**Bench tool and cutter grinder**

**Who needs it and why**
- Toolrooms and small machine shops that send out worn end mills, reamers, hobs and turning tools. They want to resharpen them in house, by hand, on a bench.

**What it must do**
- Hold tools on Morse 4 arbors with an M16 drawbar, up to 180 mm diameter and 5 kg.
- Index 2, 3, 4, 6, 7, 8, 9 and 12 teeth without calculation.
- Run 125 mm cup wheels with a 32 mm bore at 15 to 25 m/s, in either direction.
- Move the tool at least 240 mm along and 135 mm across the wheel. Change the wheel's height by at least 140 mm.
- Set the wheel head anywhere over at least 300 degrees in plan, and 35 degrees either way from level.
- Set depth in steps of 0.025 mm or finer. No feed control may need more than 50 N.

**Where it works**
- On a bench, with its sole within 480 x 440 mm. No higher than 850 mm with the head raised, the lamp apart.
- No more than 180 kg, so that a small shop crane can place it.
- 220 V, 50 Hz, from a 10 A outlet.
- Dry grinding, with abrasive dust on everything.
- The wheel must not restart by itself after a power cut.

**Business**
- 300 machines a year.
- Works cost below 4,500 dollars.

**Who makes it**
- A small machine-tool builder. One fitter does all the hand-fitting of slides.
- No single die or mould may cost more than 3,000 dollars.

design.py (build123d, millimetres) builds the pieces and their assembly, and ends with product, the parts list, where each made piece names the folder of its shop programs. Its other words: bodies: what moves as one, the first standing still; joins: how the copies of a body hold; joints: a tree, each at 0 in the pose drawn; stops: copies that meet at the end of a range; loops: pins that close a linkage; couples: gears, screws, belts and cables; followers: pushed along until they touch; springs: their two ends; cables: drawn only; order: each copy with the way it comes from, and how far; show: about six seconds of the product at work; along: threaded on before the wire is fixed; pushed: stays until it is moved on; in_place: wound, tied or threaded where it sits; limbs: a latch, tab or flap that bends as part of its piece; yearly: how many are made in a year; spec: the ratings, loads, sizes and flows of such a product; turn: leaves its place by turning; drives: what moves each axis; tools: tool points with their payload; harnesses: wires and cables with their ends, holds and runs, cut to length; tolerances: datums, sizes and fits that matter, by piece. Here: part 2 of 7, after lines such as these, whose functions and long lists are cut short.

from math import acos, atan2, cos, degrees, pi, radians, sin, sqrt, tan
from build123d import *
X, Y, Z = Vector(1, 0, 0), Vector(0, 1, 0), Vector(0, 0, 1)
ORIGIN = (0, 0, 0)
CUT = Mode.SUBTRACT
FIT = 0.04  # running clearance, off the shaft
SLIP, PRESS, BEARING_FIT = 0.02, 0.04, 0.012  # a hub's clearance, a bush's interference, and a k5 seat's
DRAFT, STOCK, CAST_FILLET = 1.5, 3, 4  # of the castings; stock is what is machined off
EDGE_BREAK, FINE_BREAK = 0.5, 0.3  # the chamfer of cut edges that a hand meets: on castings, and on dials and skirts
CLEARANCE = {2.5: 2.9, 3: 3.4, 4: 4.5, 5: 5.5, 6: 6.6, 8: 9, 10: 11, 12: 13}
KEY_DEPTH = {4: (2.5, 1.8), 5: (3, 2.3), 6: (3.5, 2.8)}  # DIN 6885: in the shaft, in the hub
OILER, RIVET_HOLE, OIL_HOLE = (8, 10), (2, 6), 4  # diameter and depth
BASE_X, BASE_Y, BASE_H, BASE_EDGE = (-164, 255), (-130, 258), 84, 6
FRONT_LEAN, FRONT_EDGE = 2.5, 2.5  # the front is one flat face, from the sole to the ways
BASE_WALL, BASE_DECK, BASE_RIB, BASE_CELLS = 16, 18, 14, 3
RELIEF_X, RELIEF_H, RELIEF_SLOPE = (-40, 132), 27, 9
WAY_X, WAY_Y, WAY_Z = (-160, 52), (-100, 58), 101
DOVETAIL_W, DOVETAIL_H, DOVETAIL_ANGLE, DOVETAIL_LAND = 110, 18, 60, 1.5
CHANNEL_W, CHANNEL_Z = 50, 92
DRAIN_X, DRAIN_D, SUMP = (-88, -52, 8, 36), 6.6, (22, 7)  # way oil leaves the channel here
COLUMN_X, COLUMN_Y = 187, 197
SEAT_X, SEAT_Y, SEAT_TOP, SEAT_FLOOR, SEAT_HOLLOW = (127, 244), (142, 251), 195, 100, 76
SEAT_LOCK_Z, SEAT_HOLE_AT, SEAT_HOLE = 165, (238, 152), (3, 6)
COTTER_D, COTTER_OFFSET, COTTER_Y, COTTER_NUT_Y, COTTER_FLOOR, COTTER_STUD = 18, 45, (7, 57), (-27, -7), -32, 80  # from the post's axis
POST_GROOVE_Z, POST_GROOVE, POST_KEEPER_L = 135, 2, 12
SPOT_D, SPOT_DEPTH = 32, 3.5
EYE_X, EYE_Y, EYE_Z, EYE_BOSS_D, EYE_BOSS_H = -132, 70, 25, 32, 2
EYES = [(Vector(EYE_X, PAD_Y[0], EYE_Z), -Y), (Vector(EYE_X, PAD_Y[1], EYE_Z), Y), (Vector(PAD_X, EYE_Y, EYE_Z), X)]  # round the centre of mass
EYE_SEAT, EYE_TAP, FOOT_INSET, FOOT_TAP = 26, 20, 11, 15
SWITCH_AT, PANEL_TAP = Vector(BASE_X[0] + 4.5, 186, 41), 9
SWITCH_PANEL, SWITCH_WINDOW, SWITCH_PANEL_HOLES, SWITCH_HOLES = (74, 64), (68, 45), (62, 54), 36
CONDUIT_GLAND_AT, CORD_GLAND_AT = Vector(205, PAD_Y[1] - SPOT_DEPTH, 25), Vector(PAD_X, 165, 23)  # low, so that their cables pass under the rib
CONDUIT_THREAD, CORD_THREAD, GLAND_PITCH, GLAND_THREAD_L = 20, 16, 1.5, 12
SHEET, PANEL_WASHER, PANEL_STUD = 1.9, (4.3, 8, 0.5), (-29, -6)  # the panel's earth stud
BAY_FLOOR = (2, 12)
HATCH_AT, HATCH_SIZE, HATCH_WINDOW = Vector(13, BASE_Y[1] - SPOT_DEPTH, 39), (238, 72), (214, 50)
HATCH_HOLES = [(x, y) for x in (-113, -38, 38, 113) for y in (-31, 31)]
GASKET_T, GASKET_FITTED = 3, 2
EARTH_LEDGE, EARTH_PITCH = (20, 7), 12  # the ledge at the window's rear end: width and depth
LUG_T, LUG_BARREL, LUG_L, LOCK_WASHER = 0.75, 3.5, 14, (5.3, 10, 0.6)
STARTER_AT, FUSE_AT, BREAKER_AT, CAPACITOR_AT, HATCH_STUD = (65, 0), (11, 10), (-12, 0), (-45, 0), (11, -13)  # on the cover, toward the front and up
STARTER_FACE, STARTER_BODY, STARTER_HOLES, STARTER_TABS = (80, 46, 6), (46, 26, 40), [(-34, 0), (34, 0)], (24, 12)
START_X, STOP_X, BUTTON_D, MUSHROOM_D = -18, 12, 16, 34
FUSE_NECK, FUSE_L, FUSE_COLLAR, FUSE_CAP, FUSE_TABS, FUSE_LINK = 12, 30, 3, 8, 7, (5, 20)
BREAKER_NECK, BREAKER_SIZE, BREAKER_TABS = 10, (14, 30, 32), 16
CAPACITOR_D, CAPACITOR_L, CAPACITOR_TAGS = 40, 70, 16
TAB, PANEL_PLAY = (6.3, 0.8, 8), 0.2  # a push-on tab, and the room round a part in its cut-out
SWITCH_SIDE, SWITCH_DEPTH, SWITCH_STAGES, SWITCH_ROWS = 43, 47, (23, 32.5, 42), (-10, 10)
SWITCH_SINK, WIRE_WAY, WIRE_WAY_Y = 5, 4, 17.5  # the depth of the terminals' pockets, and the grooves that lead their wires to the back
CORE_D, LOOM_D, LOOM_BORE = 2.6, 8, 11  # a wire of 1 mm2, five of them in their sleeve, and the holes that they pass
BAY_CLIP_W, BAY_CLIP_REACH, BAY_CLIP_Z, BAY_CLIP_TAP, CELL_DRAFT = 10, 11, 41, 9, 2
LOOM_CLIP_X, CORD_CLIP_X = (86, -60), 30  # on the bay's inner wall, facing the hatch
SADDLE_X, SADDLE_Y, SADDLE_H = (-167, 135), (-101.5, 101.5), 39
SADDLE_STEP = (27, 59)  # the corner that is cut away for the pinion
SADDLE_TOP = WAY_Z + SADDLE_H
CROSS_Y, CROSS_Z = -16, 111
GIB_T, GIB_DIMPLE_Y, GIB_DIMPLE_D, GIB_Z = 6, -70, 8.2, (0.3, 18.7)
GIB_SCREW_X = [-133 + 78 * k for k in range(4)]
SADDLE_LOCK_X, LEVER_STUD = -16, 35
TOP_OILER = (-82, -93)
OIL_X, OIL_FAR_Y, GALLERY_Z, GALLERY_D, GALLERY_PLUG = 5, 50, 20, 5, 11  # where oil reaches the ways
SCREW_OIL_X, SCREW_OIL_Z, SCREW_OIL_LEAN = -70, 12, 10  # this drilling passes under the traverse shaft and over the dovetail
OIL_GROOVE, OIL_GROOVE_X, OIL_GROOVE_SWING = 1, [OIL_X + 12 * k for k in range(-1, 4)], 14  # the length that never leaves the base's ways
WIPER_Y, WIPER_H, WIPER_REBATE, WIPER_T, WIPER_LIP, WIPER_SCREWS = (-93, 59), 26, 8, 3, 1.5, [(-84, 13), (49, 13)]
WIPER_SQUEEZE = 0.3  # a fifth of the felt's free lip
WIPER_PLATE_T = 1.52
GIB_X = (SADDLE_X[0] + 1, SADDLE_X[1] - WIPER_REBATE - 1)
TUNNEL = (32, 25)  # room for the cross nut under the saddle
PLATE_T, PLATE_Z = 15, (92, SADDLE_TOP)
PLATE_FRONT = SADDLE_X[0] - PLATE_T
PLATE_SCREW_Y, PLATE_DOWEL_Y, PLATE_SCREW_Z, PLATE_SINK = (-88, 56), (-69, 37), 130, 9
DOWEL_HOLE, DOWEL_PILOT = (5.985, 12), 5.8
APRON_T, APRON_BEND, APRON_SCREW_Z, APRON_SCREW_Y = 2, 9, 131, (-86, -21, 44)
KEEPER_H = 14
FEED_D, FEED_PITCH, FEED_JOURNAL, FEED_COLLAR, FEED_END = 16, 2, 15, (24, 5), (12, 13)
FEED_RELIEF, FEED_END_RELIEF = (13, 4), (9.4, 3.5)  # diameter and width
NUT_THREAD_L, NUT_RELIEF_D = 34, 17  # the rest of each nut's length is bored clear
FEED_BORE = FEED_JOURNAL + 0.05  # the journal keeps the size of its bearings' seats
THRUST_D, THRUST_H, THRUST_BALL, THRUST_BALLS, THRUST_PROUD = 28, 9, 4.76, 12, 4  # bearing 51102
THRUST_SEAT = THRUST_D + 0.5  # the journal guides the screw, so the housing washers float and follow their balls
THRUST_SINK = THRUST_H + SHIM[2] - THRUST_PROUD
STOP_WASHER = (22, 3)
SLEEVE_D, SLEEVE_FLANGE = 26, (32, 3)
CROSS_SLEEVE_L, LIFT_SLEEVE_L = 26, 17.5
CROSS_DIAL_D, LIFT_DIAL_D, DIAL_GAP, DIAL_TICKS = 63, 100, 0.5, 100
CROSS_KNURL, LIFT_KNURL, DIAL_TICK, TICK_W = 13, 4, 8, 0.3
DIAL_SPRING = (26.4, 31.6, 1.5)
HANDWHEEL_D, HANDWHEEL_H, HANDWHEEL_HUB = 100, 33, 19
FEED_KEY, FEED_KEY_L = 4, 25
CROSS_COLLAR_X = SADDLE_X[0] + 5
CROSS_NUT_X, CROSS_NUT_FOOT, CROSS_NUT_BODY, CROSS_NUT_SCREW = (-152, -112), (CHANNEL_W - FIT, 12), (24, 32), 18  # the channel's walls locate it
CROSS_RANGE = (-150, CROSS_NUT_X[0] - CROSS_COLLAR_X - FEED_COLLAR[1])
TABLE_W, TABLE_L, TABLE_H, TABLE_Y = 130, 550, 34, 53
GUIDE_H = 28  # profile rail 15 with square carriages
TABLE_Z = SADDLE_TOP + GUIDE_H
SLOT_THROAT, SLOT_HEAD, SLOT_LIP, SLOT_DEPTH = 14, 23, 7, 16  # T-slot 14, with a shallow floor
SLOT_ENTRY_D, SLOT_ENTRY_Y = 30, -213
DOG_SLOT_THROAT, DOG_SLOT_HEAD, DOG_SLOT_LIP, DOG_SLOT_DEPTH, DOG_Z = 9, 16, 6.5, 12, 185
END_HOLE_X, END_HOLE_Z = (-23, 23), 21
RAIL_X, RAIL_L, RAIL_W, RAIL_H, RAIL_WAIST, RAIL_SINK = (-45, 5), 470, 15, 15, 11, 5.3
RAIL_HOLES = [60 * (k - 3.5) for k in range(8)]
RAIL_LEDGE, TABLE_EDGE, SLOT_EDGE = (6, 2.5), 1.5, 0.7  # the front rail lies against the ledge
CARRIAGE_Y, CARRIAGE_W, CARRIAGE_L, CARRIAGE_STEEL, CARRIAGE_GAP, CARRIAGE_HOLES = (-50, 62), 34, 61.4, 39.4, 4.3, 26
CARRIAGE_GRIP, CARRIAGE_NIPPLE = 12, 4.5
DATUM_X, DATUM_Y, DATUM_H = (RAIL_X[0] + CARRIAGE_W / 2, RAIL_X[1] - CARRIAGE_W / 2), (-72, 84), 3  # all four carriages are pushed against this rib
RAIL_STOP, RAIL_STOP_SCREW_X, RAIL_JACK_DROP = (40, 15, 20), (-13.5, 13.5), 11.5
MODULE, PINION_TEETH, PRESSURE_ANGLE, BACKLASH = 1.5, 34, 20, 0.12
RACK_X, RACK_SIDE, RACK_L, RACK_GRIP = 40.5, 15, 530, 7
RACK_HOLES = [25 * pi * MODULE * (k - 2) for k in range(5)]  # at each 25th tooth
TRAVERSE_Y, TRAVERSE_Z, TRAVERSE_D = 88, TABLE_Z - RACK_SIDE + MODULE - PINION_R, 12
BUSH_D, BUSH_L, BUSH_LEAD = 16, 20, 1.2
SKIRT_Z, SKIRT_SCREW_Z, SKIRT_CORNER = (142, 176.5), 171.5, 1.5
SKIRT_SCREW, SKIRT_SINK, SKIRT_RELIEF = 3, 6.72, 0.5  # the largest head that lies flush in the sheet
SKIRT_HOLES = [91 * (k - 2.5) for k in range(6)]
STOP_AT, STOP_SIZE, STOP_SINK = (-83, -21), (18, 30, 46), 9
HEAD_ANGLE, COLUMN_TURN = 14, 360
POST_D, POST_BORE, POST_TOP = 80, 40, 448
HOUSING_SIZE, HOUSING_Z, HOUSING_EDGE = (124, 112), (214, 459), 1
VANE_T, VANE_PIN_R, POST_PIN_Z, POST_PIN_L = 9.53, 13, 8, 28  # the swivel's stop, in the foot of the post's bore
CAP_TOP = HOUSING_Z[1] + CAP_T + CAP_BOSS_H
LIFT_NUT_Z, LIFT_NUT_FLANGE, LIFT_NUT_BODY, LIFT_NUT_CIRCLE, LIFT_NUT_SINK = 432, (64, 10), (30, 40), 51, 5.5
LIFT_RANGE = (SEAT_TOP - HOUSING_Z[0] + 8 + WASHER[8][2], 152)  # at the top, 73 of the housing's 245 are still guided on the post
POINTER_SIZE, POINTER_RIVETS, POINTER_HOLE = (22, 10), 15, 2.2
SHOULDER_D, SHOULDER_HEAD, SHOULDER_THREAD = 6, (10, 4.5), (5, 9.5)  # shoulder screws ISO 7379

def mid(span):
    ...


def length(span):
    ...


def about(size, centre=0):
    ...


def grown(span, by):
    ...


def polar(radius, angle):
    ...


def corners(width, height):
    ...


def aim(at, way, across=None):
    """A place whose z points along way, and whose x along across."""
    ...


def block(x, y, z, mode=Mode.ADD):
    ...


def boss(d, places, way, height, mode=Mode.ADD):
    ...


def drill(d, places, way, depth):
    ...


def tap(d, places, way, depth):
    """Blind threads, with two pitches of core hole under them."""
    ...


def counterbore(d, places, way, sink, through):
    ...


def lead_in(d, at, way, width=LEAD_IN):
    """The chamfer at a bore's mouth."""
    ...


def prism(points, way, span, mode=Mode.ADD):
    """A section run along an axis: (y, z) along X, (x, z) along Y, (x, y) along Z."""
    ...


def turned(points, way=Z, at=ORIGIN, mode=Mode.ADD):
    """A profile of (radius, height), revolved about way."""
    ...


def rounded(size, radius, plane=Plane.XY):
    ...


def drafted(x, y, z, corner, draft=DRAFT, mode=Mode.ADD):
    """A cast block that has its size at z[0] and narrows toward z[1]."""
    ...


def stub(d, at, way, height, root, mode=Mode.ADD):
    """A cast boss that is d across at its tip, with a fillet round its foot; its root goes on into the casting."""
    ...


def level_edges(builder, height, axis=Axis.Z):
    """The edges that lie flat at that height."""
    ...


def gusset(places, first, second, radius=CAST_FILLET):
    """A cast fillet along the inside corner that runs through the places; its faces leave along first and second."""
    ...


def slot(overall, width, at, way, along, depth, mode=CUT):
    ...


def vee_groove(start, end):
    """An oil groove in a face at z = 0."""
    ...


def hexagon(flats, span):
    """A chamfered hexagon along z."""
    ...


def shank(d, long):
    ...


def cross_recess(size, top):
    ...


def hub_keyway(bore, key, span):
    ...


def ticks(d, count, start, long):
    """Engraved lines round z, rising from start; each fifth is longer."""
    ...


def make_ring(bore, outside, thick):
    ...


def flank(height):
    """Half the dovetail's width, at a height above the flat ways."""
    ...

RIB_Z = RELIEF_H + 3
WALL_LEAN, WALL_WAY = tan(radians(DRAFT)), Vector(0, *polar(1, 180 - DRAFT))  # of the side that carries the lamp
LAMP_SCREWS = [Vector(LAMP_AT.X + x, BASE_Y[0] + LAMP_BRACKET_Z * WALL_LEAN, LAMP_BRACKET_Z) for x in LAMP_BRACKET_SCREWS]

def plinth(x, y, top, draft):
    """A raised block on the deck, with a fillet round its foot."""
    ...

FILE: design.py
HATCH_X, HATCH_Z = about(HATCH_WINDOW[0], HATCH_AT.X), about(HATCH_WINDOW[1], HATCH_AT.Z)
BAY_MOUTH_X = (HATCH_X[0], HATCH_X[1] - EARTH_LEDGE[0])
EARTH_AT = [Vector(HATCH_X[1] - 8, HATCH_AT.Y - EARTH_LEDGE[1], HATCH_AT.Z + EARTH_PITCH * (k - 1.5)) for k in range(4)]
CELL = [(length(side) - 2 * BASE_WALL - 2 - (BASE_CELLS - 1) * BASE_RIB) / BASE_CELLS for side in (BASE_X, BASE_Y)]
BAY_WALL, BAY_WALL_WAY = about(BASE_RIB, mid(BASE_Y) + (CELL[1] + BASE_RIB) / 2), Vector(0, *polar(1, -CELL_DRAFT))
BAY_SCREWS = [Vector(x, BAY_WALL[1] + (BAY_CLIP_Z - RIB_Z) * tan(radians(CELL_DRAFT)), BAY_CLIP_Z) for x in (*LOOM_CLIP_X, CORD_CLIP_X)]
COTTER_AT = Vector(COLUMN_X - COTTER_OFFSET, COLUMN_Y, SEAT_LOCK_Z)
VANE_AT, VANE_TAP = Vector(COLUMN_X, COLUMN_Y, SEAT_FLOOR), SHOULDER_THREAD[1] + 1
VANE_PIN_AT = VANE_AT + polar(VANE_PIN_R, HEAD_ANGLE)


def base_hollow():
    """The base is open below, with two ribs each way; a floor and a wall shut its far row of cells"""
    room, deck = (grown(BASE_X, -BASE_WALL), grown(BASE_Y, -BASE_WALL)), BASE_H - BASE_DECK
    pitch, wall, (under, floor) = [side + BASE_RIB for side in CELL], BAY_WALL, BAY_FLOOR
    with BuildPart() as hollow:
        drafted(*room, (-STOCK, RIB_Z), 10)
        prism([(wall[0], RIB_Z), (wall[0] + 1, under, 2 * CAST_FILLET), (BASE_Y[1], under), (BASE_Y[1], floor), (wall[1], floor, CAST_FILLET), (wall[1], RIB_Z)], X, BASE_X, CUT)
        fillet(hollow.edges(Select.NEW).filter_by_position(Axis.Z, under, RIB_Z - 1), STOCK)
        with BuildSketch(Plane((mid(BASE_X), mid(BASE_Y), RIB_Z))):
            with GridLocations(*pitch, BASE_CELLS, BASE_CELLS):
                RectangleRounded(*CELL, 10)
            with Locations((-pitch[0] / 2, pitch[1])):
                Rectangle(*CELL)
        extrude(amount=deck - RIB_Z, taper=CELL_DRAFT)
        fillet(level_edges(hollow, deck), 1.5 * CAST_FILLET)
        turned([(0, deck), (SEAT_HOLLOW / 2, deck), (SEAT_HOLLOW / 2 - 2, SEAT_FLOOR - BASE_WALL, 8), (0, SEAT_FLOOR - BASE_WALL)], at=(COLUMN_X, COLUMN_Y, 0))
        extrude(rounded((length(BAY_MOUTH_X), HATCH_WINDOW[1]), 6, Plane((mid(BAY_MOUTH_X), BASE_Y[1], HATCH_AT.Z), x_dir=X, z_dir=-Y)), BASE_WALL + 10)
        stub(20, (EYE_X, room[1][1] - 1.5, EYE_Z), -Y, 10, 2, CUT)  # keeps the far eye's hole blind
    return hollow.part


def eye_boss(side):
    """A low pad round a lifting eye; it runs down to the sole, so that the pattern draws."""
    face = Plane((EYE_X, grown(BASE_Y, EYE_BOSS_H)[side > 0], EYE_Z), x_dir=X, z_dir=(0, side * cos(radians(DRAFT)), sin(radians(DRAFT))))
    with BuildPart() as pad:
        with BuildSketch(face):
            with Locations((0, side * EYE_BOSS_D / 2)):
                SlotCenterToCenter(EYE_BOSS_D, EYE_BOSS_D, rotation=90)
        extrude(amount=-2 * EYE_BOSS_H, taper=-45)
        fillet(pad.faces().filter_by(face).sort_by(SortBy.AREA)[0].edges(), STOCK)
        split(bisect_by=Plane.XY.offset(-STOCK))
    return pad.part


def base_arch():
    """The relief in the near wall, as (x, z)."""
    toe = grown(RELIEF_X, STOCK * RELIEF_SLOPE / RELIEF_H)
    return [(toe[0], -STOCK), (RELIEF_X[0] + RELIEF_SLOPE, RELIEF_H, 3), (RELIEF_X[1] - RELIEF_SLOPE, RELIEF_H, 3), (toe[1], -STOCK)]


def base_casting():
    spread = STOCK * tan(radians(DRAFT))
    way, front = (BASE_X[0] - BASE_WALL, WAY_X[1]), Plane((BASE_X[0], 0, 0), z_dir=X.rotate(Axis.Y, FRONT_LEAN))
    sole = (way[0], BASE_X[1] + spread), grown(BASE_Y, spread)
    with BuildPart() as raised:
        add(plinth(SEAT_X, SEAT_Y, SEAT_TOP + STOCK, 1))
        add(plinth(way, WAY_Y, WAY_Z + STOCK, DRAFT))
        drafted(way, about(DOVETAIL_W + 2 * STOCK, CROSS_Y), (WAY_Z + STOCK, WAY_Z + DOVETAIL_H + STOCK), 3)
        for side in (-1, 1):
            gusset([(x, CROSS_Y + side * (DOVETAIL_W / 2 + STOCK), WAY_Z + STOCK) for x in grown(way, -STOCK)], Y * side, Z, STOCK)
        drafted(*sole, (-STOCK, SEAT_TOP + STOCK), 0, mode=Mode.INTERSECT)
        drafted(grown(way, 10), about(CHANNEL_W - 2 * STOCK, CROSS_Y), (WAY_Z + DOVETAIL_H + STOCK, CHANNEL_Z + STOCK), 0, 2, CUT)
        fillet(level_edges(raised, CHANNEL_Z + STOCK).filter_by(Axis.X), STOCK)
        turned([(0, SEAT_TOP + STOCK), (POST_D / 2 - STOCK, SEAT_TOP + STOCK), (POST_D / 2 - STOCK - 2.5, SEAT_FLOOR + STOCK, STOCK), (0, SEAT_FLOOR + STOCK)], at=(COLUMN_X, COLUMN_Y, 0), mode=CUT)
    with BuildPart() as casting:
        drafted(*sole, (-STOCK, BASE_H), 0)
        fillet(casting.edges().filter_by_position(Axis.Z, 1, BASE_H + 1), BASE_EDGE)
        add(raised.part)
        split(bisect_by=front)
        fillet(casting.faces().filter_by(front).edges().filter_by_position(Axis.Z, 0, WAY_Z).filter_by(lambda edge: abs(edge.center().Y - CROSS_Y) > CHANNEL_W), FRONT_EDGE)
        add([eye_boss(side) for side in (-1, 1)])
        add(base_hollow(), mode=CUT)
        for x in DRAIN_X:
            turned([(0, STOCK), (SUMP[0] / 2, STOCK), (SUMP[0] / 2 - 1, -SUMP[1], STOCK), (0, -SUMP[1])], at=(x, CROSS_Y, CHANNEL_Z), mode=CUT)
        prism(base_arch(), Y, about(2 * BASE_WALL + 4, BASE_Y[0]), CUT)
    return casting.part


def way_cut(side):
    """What is planed away beside the dovetail, as (y, z); a land breaks its top edge."""
    land, top = DOVETAIL_H - DOVETAIL_LAND, DOVETAIL_H + 2 * STOCK
    return [(CROSS_Y + side * u, WAY_Z + v) for u, v in ((flank(0), 0), (flank(land), land), (flank(land), top), (DOVETAIL_W, top), (DOVETAIL_W, 0))]


def base_foot_places():
    return [(x, y, 0) for x in grown(BASE_X, -FOOT_INSET) for y in grown(BASE_Y, -FOOT_INSET)]


def on_base_outline(edge):
    return any(abs(at - mid(span)) > (length(span) - BASE_EDGE) / 2 for at, span in zip(edge.center(), (BASE_X, BASE_Y)))


def make_base():
    over = SEAT_TOP + 2 * STOCK
    with BuildPart() as base:
        add(base_casting())
        block(grown(BASE_X, 1), grown(BASE_Y, 2 * EYE_BOSS_H), (0, SEAT_TOP), Mode.INTERSECT)
        chamfer(base.faces().sort_by(Axis.Z)[-1].outer_wire().edges(), EDGE_BREAK)
        chamfer(level_edges(base, 0).filter_by(on_base_outline), EDGE_BREAK)
        tap(10, base_foot_places(), Z, FOOT_TAP)  # for levelling screws or bench bolts
        # the cross ways and the nut's channel
        block(grown(WAY_X, 10), WAY_Y, (WAY_Z + DOVETAIL_H, over), CUT)
        for side in (-1, 1):
            prism(way_cut(side), X, grown(WAY_X, 10), CUT)
        block(grown(WAY_X, 10), about(CHANNEL_W, CROSS_Y), (CHANNEL_Z, over), CUT)
        chamfer(level_edges(base, WAY_Z + DOVETAIL_H), EDGE_BREAK)
        for side, y in zip((-1, 1), WAY_Y):  # the chamfers along the flat ways
            prism([(y - side * EDGE_BREAK, WAY_Z), (y + side * EDGE_BREAK, WAY_Z), (y + side * EDGE_BREAK, WAY_Z - 2 * EDGE_BREAK)], X, WAY_X, CUT)
        tap(6, [(mid(CROSS_NUT_X), y, CHANNEL_Z) for y in about(2 * CROSS_NUT_SCREW, CROSS_Y)], -Z, 15)
        drill(DRAIN_D, [(x, CROSS_Y, CHANNEL_Z) for x in DRAIN_X], -Z, CHANNEL_Z - BASE_H + BASE_DECK)
        # the post's seat
        drill(POST_D, [(COLUMN_X, COLUMN_Y, SEAT_TOP)], -Z, SEAT_TOP - SEAT_FLOOR)
        lead_in(POST_D, (COLUMN_X, COLUMN_Y, SEAT_TOP), -Z)
        drill(SEAT_HOLE[0], [(*SEAT_HOLE_AT, SEAT_TOP)], -Z, SEAT_HOLE[1])
        # the stop vane's pivot and pin, the cotters' bore and the keeper's thread
        tap(SHOULDER_THREAD[0], [VANE_AT], -Z, VANE_TAP)
        drill(DOWEL_HOLE[0], [VANE_PIN_AT], -Z, DOWEL_HOLE[1])
        drill(COTTER_D, [COTTER_AT + Y * COTTER_FLOOR], Y, length(SEAT_Y))
        drill(8, [(COLUMN_X, COLUMN_Y, POST_GROOVE_Z)], Y, POST_D)
        # seats of the eyes and the glands, and the lamp bracket's screws
        for at, way in EYES:
            drill(EYE_SEAT, [at], way, SPOT_DEPTH)
            tap(10, [at], -way, EYE_TAP)
        for d, at, way in ((CONDUIT_THREAD, CONDUIT_GLAND_AT, Y), (CORD_THREAD, CORD_GLAND_AT, X)):
            drill(SPOT_D, [at], way, SPOT_DEPTH)
            drill(d, [at], -way, BASE_WALL + 2)
        tap(5, LAMP_SCREWS, -WALL_WAY, 11)
        # the switch's seat and window
        face = Plane(SWITCH_AT, x_dir=-Y, z_dir=-X)
        extrude(rounded((SWITCH_PANEL[0] + 2, SWITCH_PANEL[1] + 2), 6, face), 5, mode=CUT)
        extrude(rounded(SWITCH_WINDOW, 5, face), -BASE_WALL - 6, mode=CUT)
        tap(4, [face.from_local_coords(at) for at in corners(*SWITCH_PANEL_HOLES)], X, PANEL_TAP)
        # the hatch's seat, and the ledge of the earth screws
        face = Plane(HATCH_AT, x_dir=-X, z_dir=Y)
        extrude(rounded((HATCH_SIZE[0] + 2, HATCH_SIZE[1] + 2), 6, face), 5, mode=CUT)
        extrude(rounded((2 * EARTH_LEDGE[0], HATCH_WINDOW[1] - 1), 5, face.shift_origin((BAY_MOUTH_X[1], HATCH_AT.Y, HATCH_AT.Z))), -EARTH_LEDGE[1], mode=CUT)
        tap(4, [face.from_local_coords(at) for at in HATCH_HOLES], -Y, PANEL_TAP)
        tap(5, EARTH_AT, -Y, 11)
        tap(4, BAY_SCREWS, -BAY_WALL_WAY, BAY_CLIP_TAP)  # for the clips of the loom and the cord
    return base.part


# ---------------------------------------------------------------- electrics

LUG_MOUTH = Vector(LUG_L, 0, LUG_BARREL / 2 + 0.05)
SWITCH_FLOOR = SWITCH_SIDE / 2 - SWITCH_SINK
SWITCH_TERMINALS = [(y, -SHEET - depth) for depth in SWITCH_STAGES for y in SWITCH_ROWS]
# The places of each part's tabs, and the depth of its back
STARTER_BACK = corners(*STARTER_TABS), STARTER_BODY[2]
FUSE_BACK = [(0, y) for y in about(FUSE_TABS)], FUSE_L
BREAKER_BACK = [(0, y) for y in about(BREAKER_TABS)], BREAKER_SIZE[2]


def make_hatch_cover():
    """It carries the switchgear, which comes out with it; its inner face is z = 0"""
    with BuildPart() as cover:
        extrude(rounded(HATCH_SIZE, 5), SHEET)
        drill(CLEARANCE[4], HATCH_HOLES + starter_screw_places() + [HATCH_STUD], Z, SHEET)
        extrude(rounded([side + PANEL_PLAY for side in STARTER_BODY[:2]], 1, Plane((*STARTER_AT, 0))), SHEET, mode=CUT)
        for d, at in ((FUSE_NECK, FUSE_AT), (BREAKER_NECK, BREAKER_AT), (8, CAPACITOR_AT)):
            drill(d + PANEL_PLAY, [at], Z, SHEET)
    return cover.part


def starter_screw_places():
    return [(STARTER_AT[0] + x, STARTER_AT[1] + y) for x, y in STARTER_HOLES]


def gasket(size, window, holes):
    """Closed-cell sponge, squeezed by a third"""
    with BuildPart() as frame:
        extrude(rounded(size, 5), GASKET_T)
        extrude(rounded(window, 5), GASKET_T, mode=CUT)
        drill(CLEARANCE[4], holes, Z, GASKET_T)
    return frame.part


def make_hatch_gasket():
    return gasket(HATCH_SIZE, HATCH_WINDOW, HATCH_HOLES)


def make_panel_gasket():
    return gasket(SWITCH_PANEL, SWITCH_WINDOW, corners(*SWITCH_PANEL_HOLES))


def push_on_tabs(places, depth):
    with BuildPart() as tabs:
        with Locations(*[(*at, -depth - TAB[2] / 2) for at in places]):
            Box(*TAB)
    return tabs.part


def make_panel_nut(d):
    with BuildPart() as nut:
        add(hexagon(d + 3, (0, 2.5)))
        drill(d, [ORIGIN], Z, 2.5)
    return nut.part


def make_starter():
    """No-volt-release switch; the cover's face is z = 0"""
    with BuildPart() as case:
        extrude(rounded(STARTER_FACE[:2], 6), STARTER_FACE[2])
        fillet(case.edges().group_by(Axis.Z)[-1], 1.5)
        extrude(rounded(STARTER_BODY[:2], 2), -STARTER_BODY[2])
        drill(CLEARANCE[4], STARTER_HOLES, Z, STARTER_FACE[2])
    return case.part


def make_start_button():
    with BuildPart() as button:
        turned([(0, 0), (BUTTON_D / 2, 0), (BUTTON_D / 2, 5, 1), (0, 5)])
    return button.part


def make_stop_button():
    with BuildPart() as button:
        turned([(0, 0), (BUTTON_D / 2, 0), (BUTTON_D / 2, 12), (MUSHROOM_D / 2, 12), (MUSHROOM_D / 2, 20, 4), (0, 23)])
    return button.part


def make_fuse_holder():
    """Its collar lies on the cover's face, z = 0"""
    with BuildPart() as holder:
        shank(FUSE_NECK, FUSE_L)
        boss(FUSE_NECK + 3, [ORIGIN], Z, FUSE_COLLAR)
        drill(8, [(0, 0, FUSE_COLLAR)], -Z, FUSE_CAP + 1)
        drill(FUSE_LINK[0] + FIT, [(0, 0, FUSE_COLLAR)], -Z, FUSE_CAP + FUSE_LINK[1])
    return holder.part


def make_fuse_cap():
    with BuildPart() as cap:
        shank(8, FUSE_CAP)
        turned([(0, 0), (FUSE_NECK / 2, 0), (FUSE_NECK / 2, 7, 1), (0, 7)])
        cross_recess(5, 7)
    return cap.part


def make_breaker():
    """It lies against the cover's inner face, z = 0; its neck carries the reset button"""
    with BuildPart() as case:
        extrude(rounded(BREAKER_SIZE[:2], 2), -BREAKER_SIZE[2])
        turned([(0, 0), (BREAKER_NECK / 2, 0), (BREAKER_NECK / 2, 9), (3, 9), (3, 13, 1), (0, 13)])
    return case.part


def make_capacitor_case():
    with BuildPart() as case:
        turned([(0, 0), (CAPACITOR_D / 2, 0, 1), (CAPACITOR_D / 2, CAPACITOR_L, 1), (0, CAPACITOR_L)])
        drill(CAPACITOR_D - 4, [(0, 0, CAPACITOR_L)], -Z, 2)
        shank(8, 10)
    return case.part


def make_capacitor_tags():
    """Two push-on tags 6.3 a pole."""
    low, top = CAPACITOR_L - 2, CAPACITOR_L + 9
    half = [(3.9, low), (3.9, top), (3.1, top), (3.1, low + 0.8)]
    with BuildPart() as tags:
        for x in about(CAPACITOR_TAGS):
            prism(half + [(-u, v) for u, v in reversed(half)], X, about(6.3, x))
    return tags.part


def clamp_screw(d, high):
    """A terminal's clamp with its screw, standing on z = 0."""
    with BuildPart() as clamp:
        turned([(0, 0), (d / 2, 0), (d / 2, high, 1), (0, high)])
        cross_recess(d / 2, high)
    return clamp.part


def make_earth_lug(d):
    """A ring terminal; the wire leaves along x."""
    with BuildPart() as lug:
        boss(8, [ORIGIN], Z, LUG_T)
        block((0, 7), about(2.8), (0, LUG_T))
        boss(LUG_BARREL, [LUG_MOUTH], -X, 8)
        drill(CORE_D, [LUG_MOUTH], -X, 6)
        drill(d + 0.3, [ORIGIN], Z, LUG_T)
    return lug.part

def make_switch_panel():
    with BuildPart() as panel:
        extrude(rounded(SWITCH_PANEL, 5), SHEET)
        drill(CLEARANCE[4], corners(*SWITCH_PANEL_HOLES) + corners(SWITCH_HOLES, SWITCH_HOLES) + [PANEL_STUD], Z, SHEET)
        drill(10, [ORIGIN], Z, SHEET)
    return panel.part


def switch_bridges(wide, thick, mode=Mode.ADD):
    """On the supply side, a bar joins the three terminals of each row."""
    for y in SWITCH_ROWS:
        block((-SWITCH_FLOOR - thick, -SWITCH_FLOOR), about(wide, y), (-SHEET - SWITCH_STAGES[-1], -SHEET - SWITCH_STAGES[0]), mode)


def switch_links(wide, thick, mode=Mode.ADD):
    """On the motor side, two insulated links cross, one over the other, from the forward stage to the reverse stage."""
    for side, level in ((1, 0), (-1, 2.5)):
        span = Vector(0, side * length(SWITCH_ROWS), length(SWITCH_STAGES[1:]))
        slot(span.length, wide, (SWITCH_FLOOR + level, 0, -SHEET - mid(SWITCH_STAGES[1:])), X, span, thick, mode)


def make_switch_body():
    """Reversing cam switch of three stages; the panel's front is z = 0. Its wires leave at the back, inside its outline, so it passes its window wired."""
    back, first, last = (-SHEET - depth for depth in (SWITCH_DEPTH, SWITCH_STAGES[0], SWITCH_STAGES[-1]))
    with BuildPart() as body:
        extrude(rounded((SWITCH_SIDE, SWITCH_SIDE), 4, Plane.XY.offset(-SHEET)), -SWITCH_DEPTH)
        drill(4, [(x, y, -SHEET) for x, y in corners(SWITCH_HOLES, SWITCH_HOLES)], -Z, 12)
        drill(6.1, [ORIGIN], -Z, 16)
        for side in (-1, 1):
            drill(7.5, [(side * SWITCH_FLOOR, *at) for at in SWITCH_TERMINALS], X * side, SWITCH_SINK)
            for y in SWITCH_ROWS:
                block(about(SWITCH_SINK, side * (SWITCH_FLOOR + SWITCH_SINK / 2)), about(WIRE_WAY, y), (back, last), CUT)
            row, inner, outer = SWITCH_ROWS[1], WIRE_WAY_Y - WIRE_WAY / 2, SWITCH_SIDE / 2
            groove = [(row, first + WIRE_WAY), (outer, first + WIRE_WAY + row - outer), (outer, back), (inner, back), (inner, first - WIRE_WAY + row - inner), (row, first - WIRE_WAY / 2)]
            prism([(side * y, z) for y, z in groove], X, (SWITCH_FLOOR, outer), CUT)
        switch_bridges(4.1, SWITCH_SINK, CUT)
        switch_links(3.1, SWITCH_SINK, CUT)
    return body.part


def make_switch_terminals():
    """With the bridges and links that the switch comes with."""
    clamp = clamp_screw(7.4, 4)
    with BuildPart() as terminals:
        with Locations(*[aim((side * SWITCH_FLOOR, *at), X * side) for side in (-1, 1) for at in SWITCH_TERMINALS]):
            add(clamp)
        switch_bridges(4, 1)
        switch_links(3, 1)
    return terminals.part


def make_switch_plate():
    with BuildPart() as plate:
        extrude(rounded((48, 48), 3), 5)
        drill(CLEARANCE[4], corners(SWITCH_HOLES, SWITCH_HOLES), Z, 5)
        drill(6.1, [ORIGIN], Z, 5)
    return plate.part


def make_switch_knob():
    with BuildPart() as knob:
        turned([(0, -15), (3, -15), (3, 5.1), (14.5, 5.1), (14, 10), (0, 10)])
        slot(34, 9, (0, 0, 10), Z, Y, 15, Mode.ADD)
    return knob.part


# ---------------------------------------------------------------- saddle and feed screws

def carriage_screw_places():
    return [(x + u, y + v) for x in RAIL_X for y in CARRIAGE_Y for u, v in corners(CARRIAGE_HOLES, CARRIAGE_HOLES)]


SADDLE_PLAN = [(SADDLE_X[0], SADDLE_Y[0]), (SADDLE_X[1], SADDLE_Y[0]), (SADDLE_X[1], SADDLE_STEP[1]), (*SADDLE_STEP, 10), (SADDLE_STEP[0], SADDLE_Y[1]), (SADDLE_X[0], SADDLE_Y[1])]
SADDLE_ROOF = DOVETAIL_H + 1
BUSH_MOUTHS = [((x, TRAVERSE_Y, TRAVERSE_Z - WAY_Z), way) for x, way in ((SADDLE_X[0], X), (SADDLE_STEP[0], -X))]
REBATE_PLAN = [(SADDLE_X[1] + 7, WIPER_Y[0] - 5), (SADDLE_X[1] - WIPER_REBATE, WIPER_Y[0] - 5, 5), (SADDLE_X[1] - WIPER_REBATE, WIPER_Y[1] + 7)]


def saddle_gap(height):
    """Both flanks of the saddle's dovetail at a height, with room for the gib."""
    return CROSS_Y - flank(height) - GIB_T - 0.3, CROSS_Y + flank(height) + FIT / 2


OIL_FEEDS = [(OIL_X, TOP_OILER[1]), (OIL_X, OIL_FAR_Y)]
GALLERY_MOUTH = Vector(SADDLE_X[0], TOP_OILER[1], GALLERY_Z)
GALLERY_L = OIL_X - SADDLE_X[0] + OIL_HOLE
FAR_OILER = Vector(OIL_X, SADDLE_Y[1], CROSS_Z - WAY_Z)
GIB_OIL_AT = (OIL_X, saddle_gap(FAR_OILER.Z)[0])
SCREW_OILER, SCREW_OIL_WAY = Vector(SCREW_OIL_X, SADDLE_Y[1] - 1, SCREW_OIL_Z), Vector(0, *polar(1, 180 - SCREW_OIL_LEAN))
SCREW_OIL_L = (CROSS_Y - SCREW_OILER.Y) / SCREW_OIL_WAY.Y
DRIP_AT = SCREW_OILER + SCREW_OIL_WAY * SCREW_OIL_L


def oil_groove(feed):
    """A zigzag along a flat way, through its feed hole."""
    inward = OIL_GROOVE_SWING if feed[1] < CROSS_Y else -OIL_GROOVE_SWING
    return [(x, feed[1] + inward * (k % 2)) for k, x in enumerate(OIL_GROOVE_X, 1)]


def make_saddle():
    """Its sole is z = 0."""
    rebate, lip, roof = SADDLE_X[1] - WIPER_REBATE, saddle_gap(DOVETAIL_LAND), saddle_gap(SADDLE_ROOF)
    with BuildPart() as saddle:
        prism(SADDLE_PLAN, Z, (0, SADDLE_H))
        chamfer(level_edges(saddle, SADDLE_H), 1)
        block(DATUM_X, DATUM_Y, (SADDLE_H, SADDLE_H + DATUM_H))
        prism([(lip[0], 0), (lip[1], 0), (lip[1], DOVETAIL_LAND), (roof[1], SADDLE_ROOF), (roof[0], SADDLE_ROOF), (lip[0], DOVETAIL_LAND)], X, SADDLE_X, CUT)
        block(SADDLE_X, about(TUNNEL[0], CROSS_Y), (0, TUNNEL[1]), CUT)
        drill(8, [(x, SADDLE_Y[0], CROSS_Z - WAY_Z) for x in GIB_SCREW_X + [SADDLE_LOCK_X]], Y, 35)
        counterbore(4, carriage_screw_places(), Z, SADDLE_H - CARRIAGE_GRIP, SADDLE_H)
        drill(BUSH_D, [BUSH_MOUTHS[0][0]], X, SADDLE_STEP[0] - SADDLE_X[0])
        for at, way in BUSH_MOUTHS:
            lead_in(BUSH_D, at, way, BUSH_LEAD)
        tap(8, [(SADDLE_X[0], y, PLATE_SCREW_Z - WAY_Z) for y in PLATE_SCREW_Y], X, 17)
        drill(DOWEL_HOLE[0], [(SADDLE_X[0], y, PLATE_SCREW_Z - WAY_Z) for y in PLATE_DOWEL_Y], X, DOWEL_HOLE[1])
        drill(8, [STOP_AT], Z, SADDLE_H)
        # the wiper's rebate and the apron's screws
        prism(REBATE_PLAN + [(REBATE_PLAN[0][0], REBATE_PLAN[-1][1])], Z, (0, WIPER_H), CUT)
        tap(4, [(rebate, *at) for at in WIPER_SCREWS] + [(SADDLE_X[1], y, APRON_SCREW_Z - WAY_Z) for y in APRON_SCREW_Y], -X, 10)
        # the top oiler feeds the near way and the gib through a plugged gallery
        drill(OILER[0], [(*TOP_OILER, SADDLE_H)], -Z, OILER[1] + 2)
        drill(OIL_HOLE, [(*TOP_OILER, GALLERY_Z)], Z, SADDLE_H)
        drill(GALLERY_D, [GALLERY_MOUTH], X, GALLERY_L)
        drill(6, [GALLERY_MOUTH], X, GALLERY_PLUG)
        vee_groove(OIL_FEEDS[0], GIB_OIL_AT)
        drill(OIL_HOLE, [GIB_OIL_AT], Z, DOVETAIL_H - 2)
        # two oilers in the far side feed the far way with its flank, and a drip hole over the cross screw
        drill(OILER[0], [FAR_OILER], -Y, OILER[1] + 2)
        drill(GALLERY_D, [FAR_OILER], -Y, FAR_OILER.Y - lip[1])
        drill(OILER[0], [SCREW_OILER - SCREW_OIL_WAY * 2], SCREW_OIL_WAY, OILER[1] + 3)
        drill(GALLERY_D, [SCREW_OILER], SCREW_OIL_WAY, SCREW_OIL_L + OIL_HOLE)
        drill(OIL_HOLE, [DRIP_AT], -Z, DRIP_AT.Z)
        for feed, top in zip(OIL_FEEDS, (GALLERY_Z, FAR_OILER.Z)):
            path = oil_groove(feed)
            for start, end in zip(path, path[1:]):
                vee_groove(start, end)
            drill(3 * OIL_GROOVE, path, Z, 1.5 * OIL_GROOVE)
            drill(OIL_HOLE, [feed], Z, top)
    return saddle.part


def wiper_outline(gap):
    """As (y, z) on the saddle's end; it stands off the ways by gap."""
    side, top = WIPER_Y[0], WIPER_H - 0.5
    low, high = flank(gap) + gap / sin(radians(DOVETAIL_ANGLE)), flank(DOVETAIL_H + gap) + gap / sin(radians(DOVETAIL_ANGLE))
    return [(side, gap), (CROSS_Y - low, gap), (CROSS_Y - high, DOVETAIL_H + gap, 0.5), (CROSS_Y + high, DOVETAIL_H + gap, 0.5), (CROSS_Y + low, gap), (WIPER_Y[1], gap), (WIPER_Y[1], top), (side, top)]


def wiper_leaf(gap, thick):
    with BuildPart() as leaf:
        prism(wiper_outline(gap), Z, (0, thick))
        drill(CLEARANCE[4], WIPER_SCREWS, Z, thick)
    return leaf.part


def make_way_wiper():
    """Oiled felt that sweeps the bared ways ahead of the saddle"""
    return wiper_leaf(-WIPER_SQUEEZE, WIPER_T)


def make_wiper_plate():
    return wiper_leaf(WIPER_LIP, WIPER_PLATE_T)


GIB_SLOPE = radians(DOVETAIL_ANGLE)
GIB_THICK, GIB_W = (GIB_T - FIT / 2) * sin(GIB_SLOPE), length(GIB_Z) / sin(GIB_SLOPE)
GIB_SKEW = GIB_THICK / tan(GIB_SLOPE)
GIB = aim((0, CROSS_Y - flank(GIB_Z[0]) - FIT / 2, WAY_Z + GIB_Z[0]), (0, -sin(GIB_SLOPE), -cos(GIB_SLOPE)), X)
GIB_DIMPLES = [(GIB.inverse() * Pos(x, GIB_DIMPLE_Y, CROSS_Z)).position for x in sorted(GIB_SCREW_X + [SADDLE_LOCK_X])]
GIB_OIL_Y = (GIB.inverse() * Pos(*GIB_OIL_AT, CROSS_Z)).position.Y
GIB_GROOVE = [(OIL_GROOVE_X[k], GIB_OIL_Y) for k in (0, -1)]


def make_gib():
    """Its sliding face is z = 0; the screws' tips sit in flat dimples in its back."""
    with BuildPart() as gib:
        prism([(0, 0), (GIB_W, 0), (GIB_W + GIB_SKEW, GIB_THICK), (GIB_SKEW, GIB_THICK)], X, GIB_X)
        drill(GIB_DIMPLE_D, GIB_DIMPLES, (0, cos(GIB_SLOPE), sin(GIB_SLOPE)), 10)
        # oil comes through it into a groove
        vee_groove(*GIB_GROOVE)
        drill(3 * OIL_GROOVE, GIB_GROOVE, Z, 1.5 * OIL_GROOVE)
        drill(OIL_HOLE, [(OIL_X, GIB_OIL_Y)], Z, GIB_THICK)
    return gib.part


def make_front_plate():
    """The cross screw's axis meets its back face at the origin. The journal runs in the grease of the two thrust bearings."""
    screws = PLATE_SCREW_Z - CROSS_Z
    with BuildPart() as plate:
        block((-PLATE_T, 0), [y - CROSS_Y for y in SADDLE_Y], [z - CROSS_Z for z in PLATE_Z])
        chamfer(plate.edges().filter_by(Axis.X), 1)
        chamfer(plate.edges().filter_by(Plane.YZ), 0.8)
        drill(FEED_BORE, [ORIGIN], -X, PLATE_T)
        drill(THRUST_SEAT, [ORIGIN], -X, THRUST_H + SADDLE_X[0] - CROSS_COLLAR_X)
        drill(THRUST_SEAT, [(-PLATE_T, 0, 0)], X, THRUST_SINK)
        counterbore(8, [(-PLATE_T, y - CROSS_Y, screws) for y in PLATE_SCREW_Y], X, PLATE_SINK, PLATE_T)
        drill(6, [(0, y - CROSS_Y, screws) for y in PLATE_DOWEL_Y], -X, PLATE_T)
        drill(TRAVERSE_D + 1, [(0, TRAVERSE_Y - CROSS_Y, TRAVERSE_Z - CROSS_Z)], -X, PLATE_T)
        drill(RIVET_HOLE[0], [(POINTER_SIZE[1] / 2 + 1 - PLATE_T, y, SADDLE_TOP - CROSS_Z) for y in about(POINTER_RIVETS)], -Z, RIVET_HOLE[1])
    return plate.part


CROSS_JOURNAL_L = CROSS_COLLAR_X - PLATE_FRONT + THRUST_PROUD + CROSS_SLEEVE_L + HANDWHEEL_HUB
CROSS_SCREW_L = CROSS_NUT_X[1] - CROSS_RANGE[0] - CROSS_COLLAR_X
LIFT_JOURNAL_L = CAP_TOP - HOUSING_Z[1] + THRUST_PROUD + LIFT_SLEEVE_L + HANDWHEEL_HUB
LIFT_SCREW_L = HOUSING_Z[1] - LIFT_NUT_Z + LIFT_NUT_BODY[1] + LIFT_RANGE[1]
FEED_KEY_DROP = 5 + FEED_KEY_L / 2


def feed_screw(journal, sleeve, screw):
    """The collar's thrust face is z = 0; the handwheel's end points up. The dial's sleeve is drawn against a shoulder, and a shim under it sets the bearings' play."""
    end, top, collar = FEED_END[0] / 2, journal + FEED_END[1], -FEED_COLLAR[1]
    seat, neck, shoulder = (FEED_JOURNAL + BEARING_FIT) / 2, end - SLIP / 2, journal - HANDWHEEL_HUB - sleeve
    relief, end_relief = (collar - FEED_RELIEF[1], collar), (journal - FEED_END_RELIEF[1], journal)
    with BuildPart() as spindle:
        turned([(0, -screw), (FEED_D / 2 - 1.5, -screw), (FEED_D / 2, 1.5 - screw), (FEED_D / 2, relief[0]), *[(FEED_RELIEF[0] / 2, z) for z in relief], (FEED_COLLAR[0] / 2, collar), (FEED_COLLAR[0] / 2, 0),
                (seat, 0), (seat, shoulder - 0.6), (seat - 0.2, shoulder), (neck, shoulder), (neck, end_relief[0]), *[(FEED_END_RELIEF[0] / 2, z) for z in end_relief],
                (end, journal), (end, top - 1.2), (end - 1.2, top), (0, top)])
        slot(FEED_KEY_L, FEED_KEY, (end, 0, journal - FEED_KEY_DROP), -X, Z, KEY_DEPTH[FEED_KEY][0])
        tap(6, [(0, 0, -screw)], Z, 12)
    return spindle.part


def make_cross_screw():
    return feed_screw(CROSS_JOURNAL_L, CROSS_SLEEVE_L, CROSS_SCREW_L)


def make_lift_screw():
    return feed_screw(LIFT_JOURNAL_L, LIFT_SLEEVE_L, LIFT_SCREW_L)


def make_stop_washer():
    return make_ring(CLEARANCE[6], *STOP_WASHER)


def dial_sleeve(long):
    with BuildPart() as sleeve:
        boss(SLEEVE_D - FIT, [ORIGIN], Z, long)
        boss(SLEEVE_FLANGE[0], [ORIGIN], Z, SLEEVE_FLANGE[1])
        drill(FEED_END[0], [ORIGIN], Z, long)
        hub_keyway(FEED_END[0], FEED_KEY, (0, long))
    return sleeve.part


def make_cross_sleeve():
    return dial_sleeve(CROSS_SLEEVE_L)


def make_lift_sleeve():
    return dial_sleeve(LIFT_SLEEVE_L)


def dial(d, sleeve, knurl):
    """It slips on its sleeve against a wave washer; z = 0 is the sleeve's foot. A line is 0.02 mm."""
    foot, top, r = DIAL_GAP - THRUST_PROUD, sleeve - DIAL_GAP, d / 2
    recess, spring = SLEEVE_FLANGE[0] / 2 + 0.5, sleeve - DIAL_SPRING[2]
    with BuildPart() as ring:
        turned([(recess, foot), (r, foot), (r, top - knurl - 1.5), (r - 0.6, top - knurl - 1.5), (r - 0.6, top - knurl), (r, top - knurl), (r, top - 1), (r - 1, top),
                (recess, top), (recess, spring), (SLEEVE_D / 2, spring), (SLEEVE_D / 2, SLEEVE_FLANGE[1]), (recess, SLEEVE_FLANGE[1])])
        chamfer(ring.edges().filter_by(GeomType.CIRCLE).group_by(SortBy.RADIUS)[-1].sort_by(Axis.Z)[:-1], FINE_BREAK)
        ticks(d, DIAL_TICKS, foot, DIAL_TICK)
    return ring.part


def make_cross_dial():
    return dial(CROSS_DIAL_D, CROSS_SLEEVE_L, CROSS_KNURL)


def make_lift_dial():
    return dial(LIFT_DIAL_D, LIFT_SLEEVE_L, LIFT_KNURL)


def make_cross_nut():
    sole, half = CHANNEL_Z - CROSS_Z, length(CROSS_NUT_X) / 2
    with BuildPart() as nut:
        block((-half, half), about(CROSS_NUT_FOOT[0]), (sole, sole + CROSS_NUT_FOOT[1]))
        block((-half, half), about(CROSS_NUT_BODY[0]), (sole, sole + CROSS_NUT_BODY[1]))
        drill(FEED_D, [(-half, 0, 0)], X, 2 * half)
        drill(NUT_RELIEF_D, [(NUT_THREAD_L - half, 0, 0)], X, half)
        drill(CLEARANCE[6], [(0, y, sole) for y in about(2 * CROSS_NUT_SCREW)], Z, CROSS_NUT_FOOT[1])
    return nut.part


def make_apron():
    """Rubber flap behind the saddle; z = 0 is its row of screws."""
    top, low = KEEPER_H / 2, BASE_H + 0.5 - APRON_SCREW_Z
    toe = APRON_BEND + APRON_T + 1
    with BuildPart() as apron:
        prism([(0, top), (0, low, APRON_BEND + APRON_T), (toe, low), (toe, low + APRON_T), (APRON_T, low + APRON_T, APRON_BEND), (APRON_T, top)], Y, (SADDLE_Y[0], SADDLE_STEP[1]))
        drill(CLEARANCE[4], [(0, y, 0) for y in APRON_SCREW_Y], X, APRON_T)
    return apron.part


def make_apron_keeper():
    with BuildPart() as keeper:
        block((0, SHEET), (SADDLE_Y[0], SADDLE_STEP[1]), about(KEEPER_H))
        drill(CLEARANCE[4], [(0, y, 0) for y in APRON_SCREW_Y], X, SHEET)
    return keeper.part


def make_centre_stop():
    with BuildPart() as stop:
        block(about(STOP_SIZE[0]), about(STOP_SIZE[1]), (0, STOP_SIZE[2]))
        chamfer(stop.edges().group_by(Axis.Z)[-1], 1)
        counterbore(8, [(0, 0, STOP_SIZE[2])], -Z, STOP_SINK, STOP_SIZE[2])
    return stop.part


# ---------------------------------------------------------------- table and traverse

def t_slot(throat, head, lip, depth):
    """Corners as (across, below the face)."""
    half = [(throat / 2 + SLOT_EDGE, 0), (throat / 2, SLOT_EDGE), (throat / 2, lip), (head / 2, lip), (head / 2, depth)]
    return half + [(-u, v) for u, v in reversed(half)]


def slot_mouth(width, side):
    """The vee that breaks both edges of a slot at one end of the table, as (across, y)."""
    half = width / 2 + EDGE_BREAK
    return [(u, side * (TABLE_L / 2 - half + abs(u))) for u in (-half, 0, half)]


def slot_sill(depth, side):
    """The chamfer where a slot's floor runs out under its throat, as (y, below the face)."""
    return [(side * (TABLE_L / 2 - u), depth + v) for u, v in ((0, 0), (EDGE_BREAK, 0), (0, EDGE_BREAK))]


LEDGE_X = (RAIL_X[0] - RAIL_W / 2 - RAIL_LEDGE[0], RAIL_X[0] - RAIL_W / 2)


def rail_stop_screw_places():
    return [(RAIL_X[1] + x, side * (RAIL_L / 2 + 1 + RAIL_STOP[1] / 2)) for side in (-1, 1) for x in RAIL_STOP_SCREW_X]


def make_table():
    """The middle of its underside is the origin."""
    with BuildPart() as table:
        block(about(TABLE_W), about(TABLE_L), (0, TABLE_H))
        chamfer(table.edges().filter_by(Axis.Z), TABLE_EDGE)
        chamfer(level_edges(table, TABLE_H), TABLE_EDGE)
        chamfer(level_edges(table, 0), EDGE_BREAK)
        block(LEDGE_X, about(RAIL_L), (-RAIL_LEDGE[1], 0))
        prism([(u, TABLE_H - v) for u, v in t_slot(SLOT_THROAT, SLOT_HEAD, SLOT_LIP, SLOT_DEPTH)], Y, about(TABLE_L), CUT)
        prism([(v - TABLE_W / 2, DOG_Z - TABLE_Z + u) for u, v in t_slot(DOG_SLOT_THROAT, DOG_SLOT_HEAD, DOG_SLOT_LIP, DOG_SLOT_DEPTH)], Y, about(TABLE_L), CUT)
        drill(SLOT_ENTRY_D, [(0, SLOT_ENTRY_Y, TABLE_H)], -Z, SLOT_DEPTH)
        lead_in(SLOT_ENTRY_D, (0, SLOT_ENTRY_Y, TABLE_H), -Z, EDGE_BREAK)
        for side in (-1, 1):
            for width, top in ((SLOT_THROAT, 0), (SLOT_HEAD, SLOT_LIP)):
                prism(slot_mouth(width, side), Z, (TABLE_H - SLOT_DEPTH, TABLE_H - top), CUT)
            for width, top in ((DOG_SLOT_THROAT, 0), (DOG_SLOT_HEAD, DOG_SLOT_LIP)):
                prism([(y, DOG_Z - TABLE_Z + u) for u, y in slot_mouth(width, side)], X, (top - TABLE_W / 2, DOG_SLOT_DEPTH - TABLE_W / 2), CUT)
            prism([(y, TABLE_H - v) for y, v in slot_sill(SLOT_DEPTH, side)], X, about(SLOT_THROAT), CUT)
            prism([(v - TABLE_W / 2, y) for y, v in slot_sill(DOG_SLOT_DEPTH, side)], Z, about(DOG_SLOT_THROAT, DOG_Z - TABLE_Z), CUT)
            for at in [(x, side * TABLE_L / 2, END_HOLE_Z) for x in END_HOLE_X]:
                tap(6, [at], Y * -side, 12)
                lead_in(6, at, Y * -side, EDGE_BREAK)
            tap(SKIRT_SCREW, [(side * TABLE_W / 2, y, SKIRT_SCREW_Z - TABLE_Z) for y in SKIRT_HOLES], X * -side, 8)
            for y in SKIRT_HOLES:  # so that the head bears on the skirt alone
                lead_in(SKIRT_SCREW, (side * TABLE_W / 2, y, SKIRT_SCREW_Z - TABLE_Z), X * -side, SKIRT_RELIEF)
        tap(4, [(x, y) for x in RAIL_X for y in RAIL_HOLES] + [(RACK_X, y) for y in RACK_HOLES] + rail_stop_screw_places(), Z, 12)
    return table.part


def make_skirt():
    """z = 0 is its row of screws."""
    with BuildPart() as skirt:
        block((0, SHEET), about(TABLE_L), [z - SKIRT_SCREW_Z for z in SKIRT_Z])
        fillet(skirt.edges().filter_by(Axis.X), SKIRT_CORNER)
        chamfer(skirt.edges().filter_by(Plane.YZ), FINE_BREAK)
        with Locations(*[aim((SHEET, y, 0), X) for y in SKIRT_HOLES]):
            CounterSinkHole(CLEARANCE[SKIRT_SCREW] / 2, SKIRT_SINK / 2, counter_sink_angle=90)
    return skirt.part


def rail_section(play):
    """Profile rail 15, hanging from z = 0."""
    w, n = RAIL_W / 2 + play, RAIL_WAIST / 2 + play
    half = [(w, 0), (w, -0.45 * RAIL_H), (n, -0.58 * RAIL_H), (n, -0.68 * RAIL_H), (w, -0.8 * RAIL_H), (w, -RAIL_H - play)]
    return half + [(-u, v) for u, v in reversed(half)]


def make_rail():
    with BuildPart() as rail:
        prism(rail_section(0), Y, about(RAIL_L))
        drill(CLEARANCE[4], [(0, y, 0) for y in RAIL_HOLES], -Z, RAIL_H)
        drill(7.5, [(0, y, -RAIL_H) for y in RAIL_HOLES], Z, RAIL_SINK)
    return rail.part


def make_carriage():
    with BuildPart() as carriage:
        block(about(CARRIAGE_W), about(CARRIAGE_STEEL), (-GUIDE_H, -CARRIAGE_GAP))
        block(about(CARRIAGE_W - 1), about(CARRIAGE_L), (1 - GUIDE_H, -CARRIAGE_GAP))
        prism(rail_section(0.05), Y, about(CARRIAGE_L), CUT)
        turned([(0.6, 0), (3, 0), (3, 2), (1.6, 2), (1.6, 3), (2.2, 4), (1.4, 5.5), (0.6, 5.5)], -Y, (0, -CARRIAGE_L / 2, CARRIAGE_NIPPLE - GUIDE_H))  # grease nipple
        drill(4, [(*at, -GUIDE_H) for at in corners(CARRIAGE_HOLES, CARRIAGE_HOLES)], Z, 5)
    return carriage.part


def make_rail_stop():
    """It hangs from z = 0 and keeps the carriages on their rail."""
    with BuildPart() as stop:
        block(about(RAIL_STOP[0]), about(RAIL_STOP[1]), (-RAIL_STOP[2], 0))
        chamfer(stop.edges().filter_by(Axis.Y).group_by(Axis.Z)[0], 1)
        drill(10, [(0, -RAIL_STOP[1] / 2, -RAIL_JACK_DROP)], Y, RAIL_STOP[1])
        counterbore(4, [(x, 0, -RAIL_STOP[2]) for x in RAIL_STOP_SCREW_X], Z, 5, RAIL_STOP[2])
    return stop.part


def make_rack():
    """It hangs from z = 0, teeth down."""
    pitch, slope, line = pi * MODULE, tan(radians(PRESSURE_ANGLE)), MODULE - RACK_SIDE
    first = (TRAVERSE_Y - TABLE_Y + RACK_L / 2) % pitch - RACK_L / 2 - pitch
    gap = [(side * (pitch / 4 - rise * slope), line + rise) for side, rise in ((-1, -MODULE), (-1, 1.25 * MODULE), (1, 1.25 * MODULE), (1, -MODULE))]
    teeth = [(first + k * pitch + u, v) for k in range(int(RACK_L / pitch) + 3) for u, v in gap]
    with BuildPart() as rack:
        prism(teeth + [(teeth[-1][0], 0), (teeth[0][0], 0)], X, about(RACK_SIDE))
        block(about(RACK_SIDE), about(RACK_L), (-RACK_SIDE, 0), Mode.INTERSECT)
        counterbore(4, [(0, y, -RACK_SIDE) for y in RACK_HOLES], Z, RACK_SIDE - RACK_GRIP, RACK_SIDE)
    return rack.part
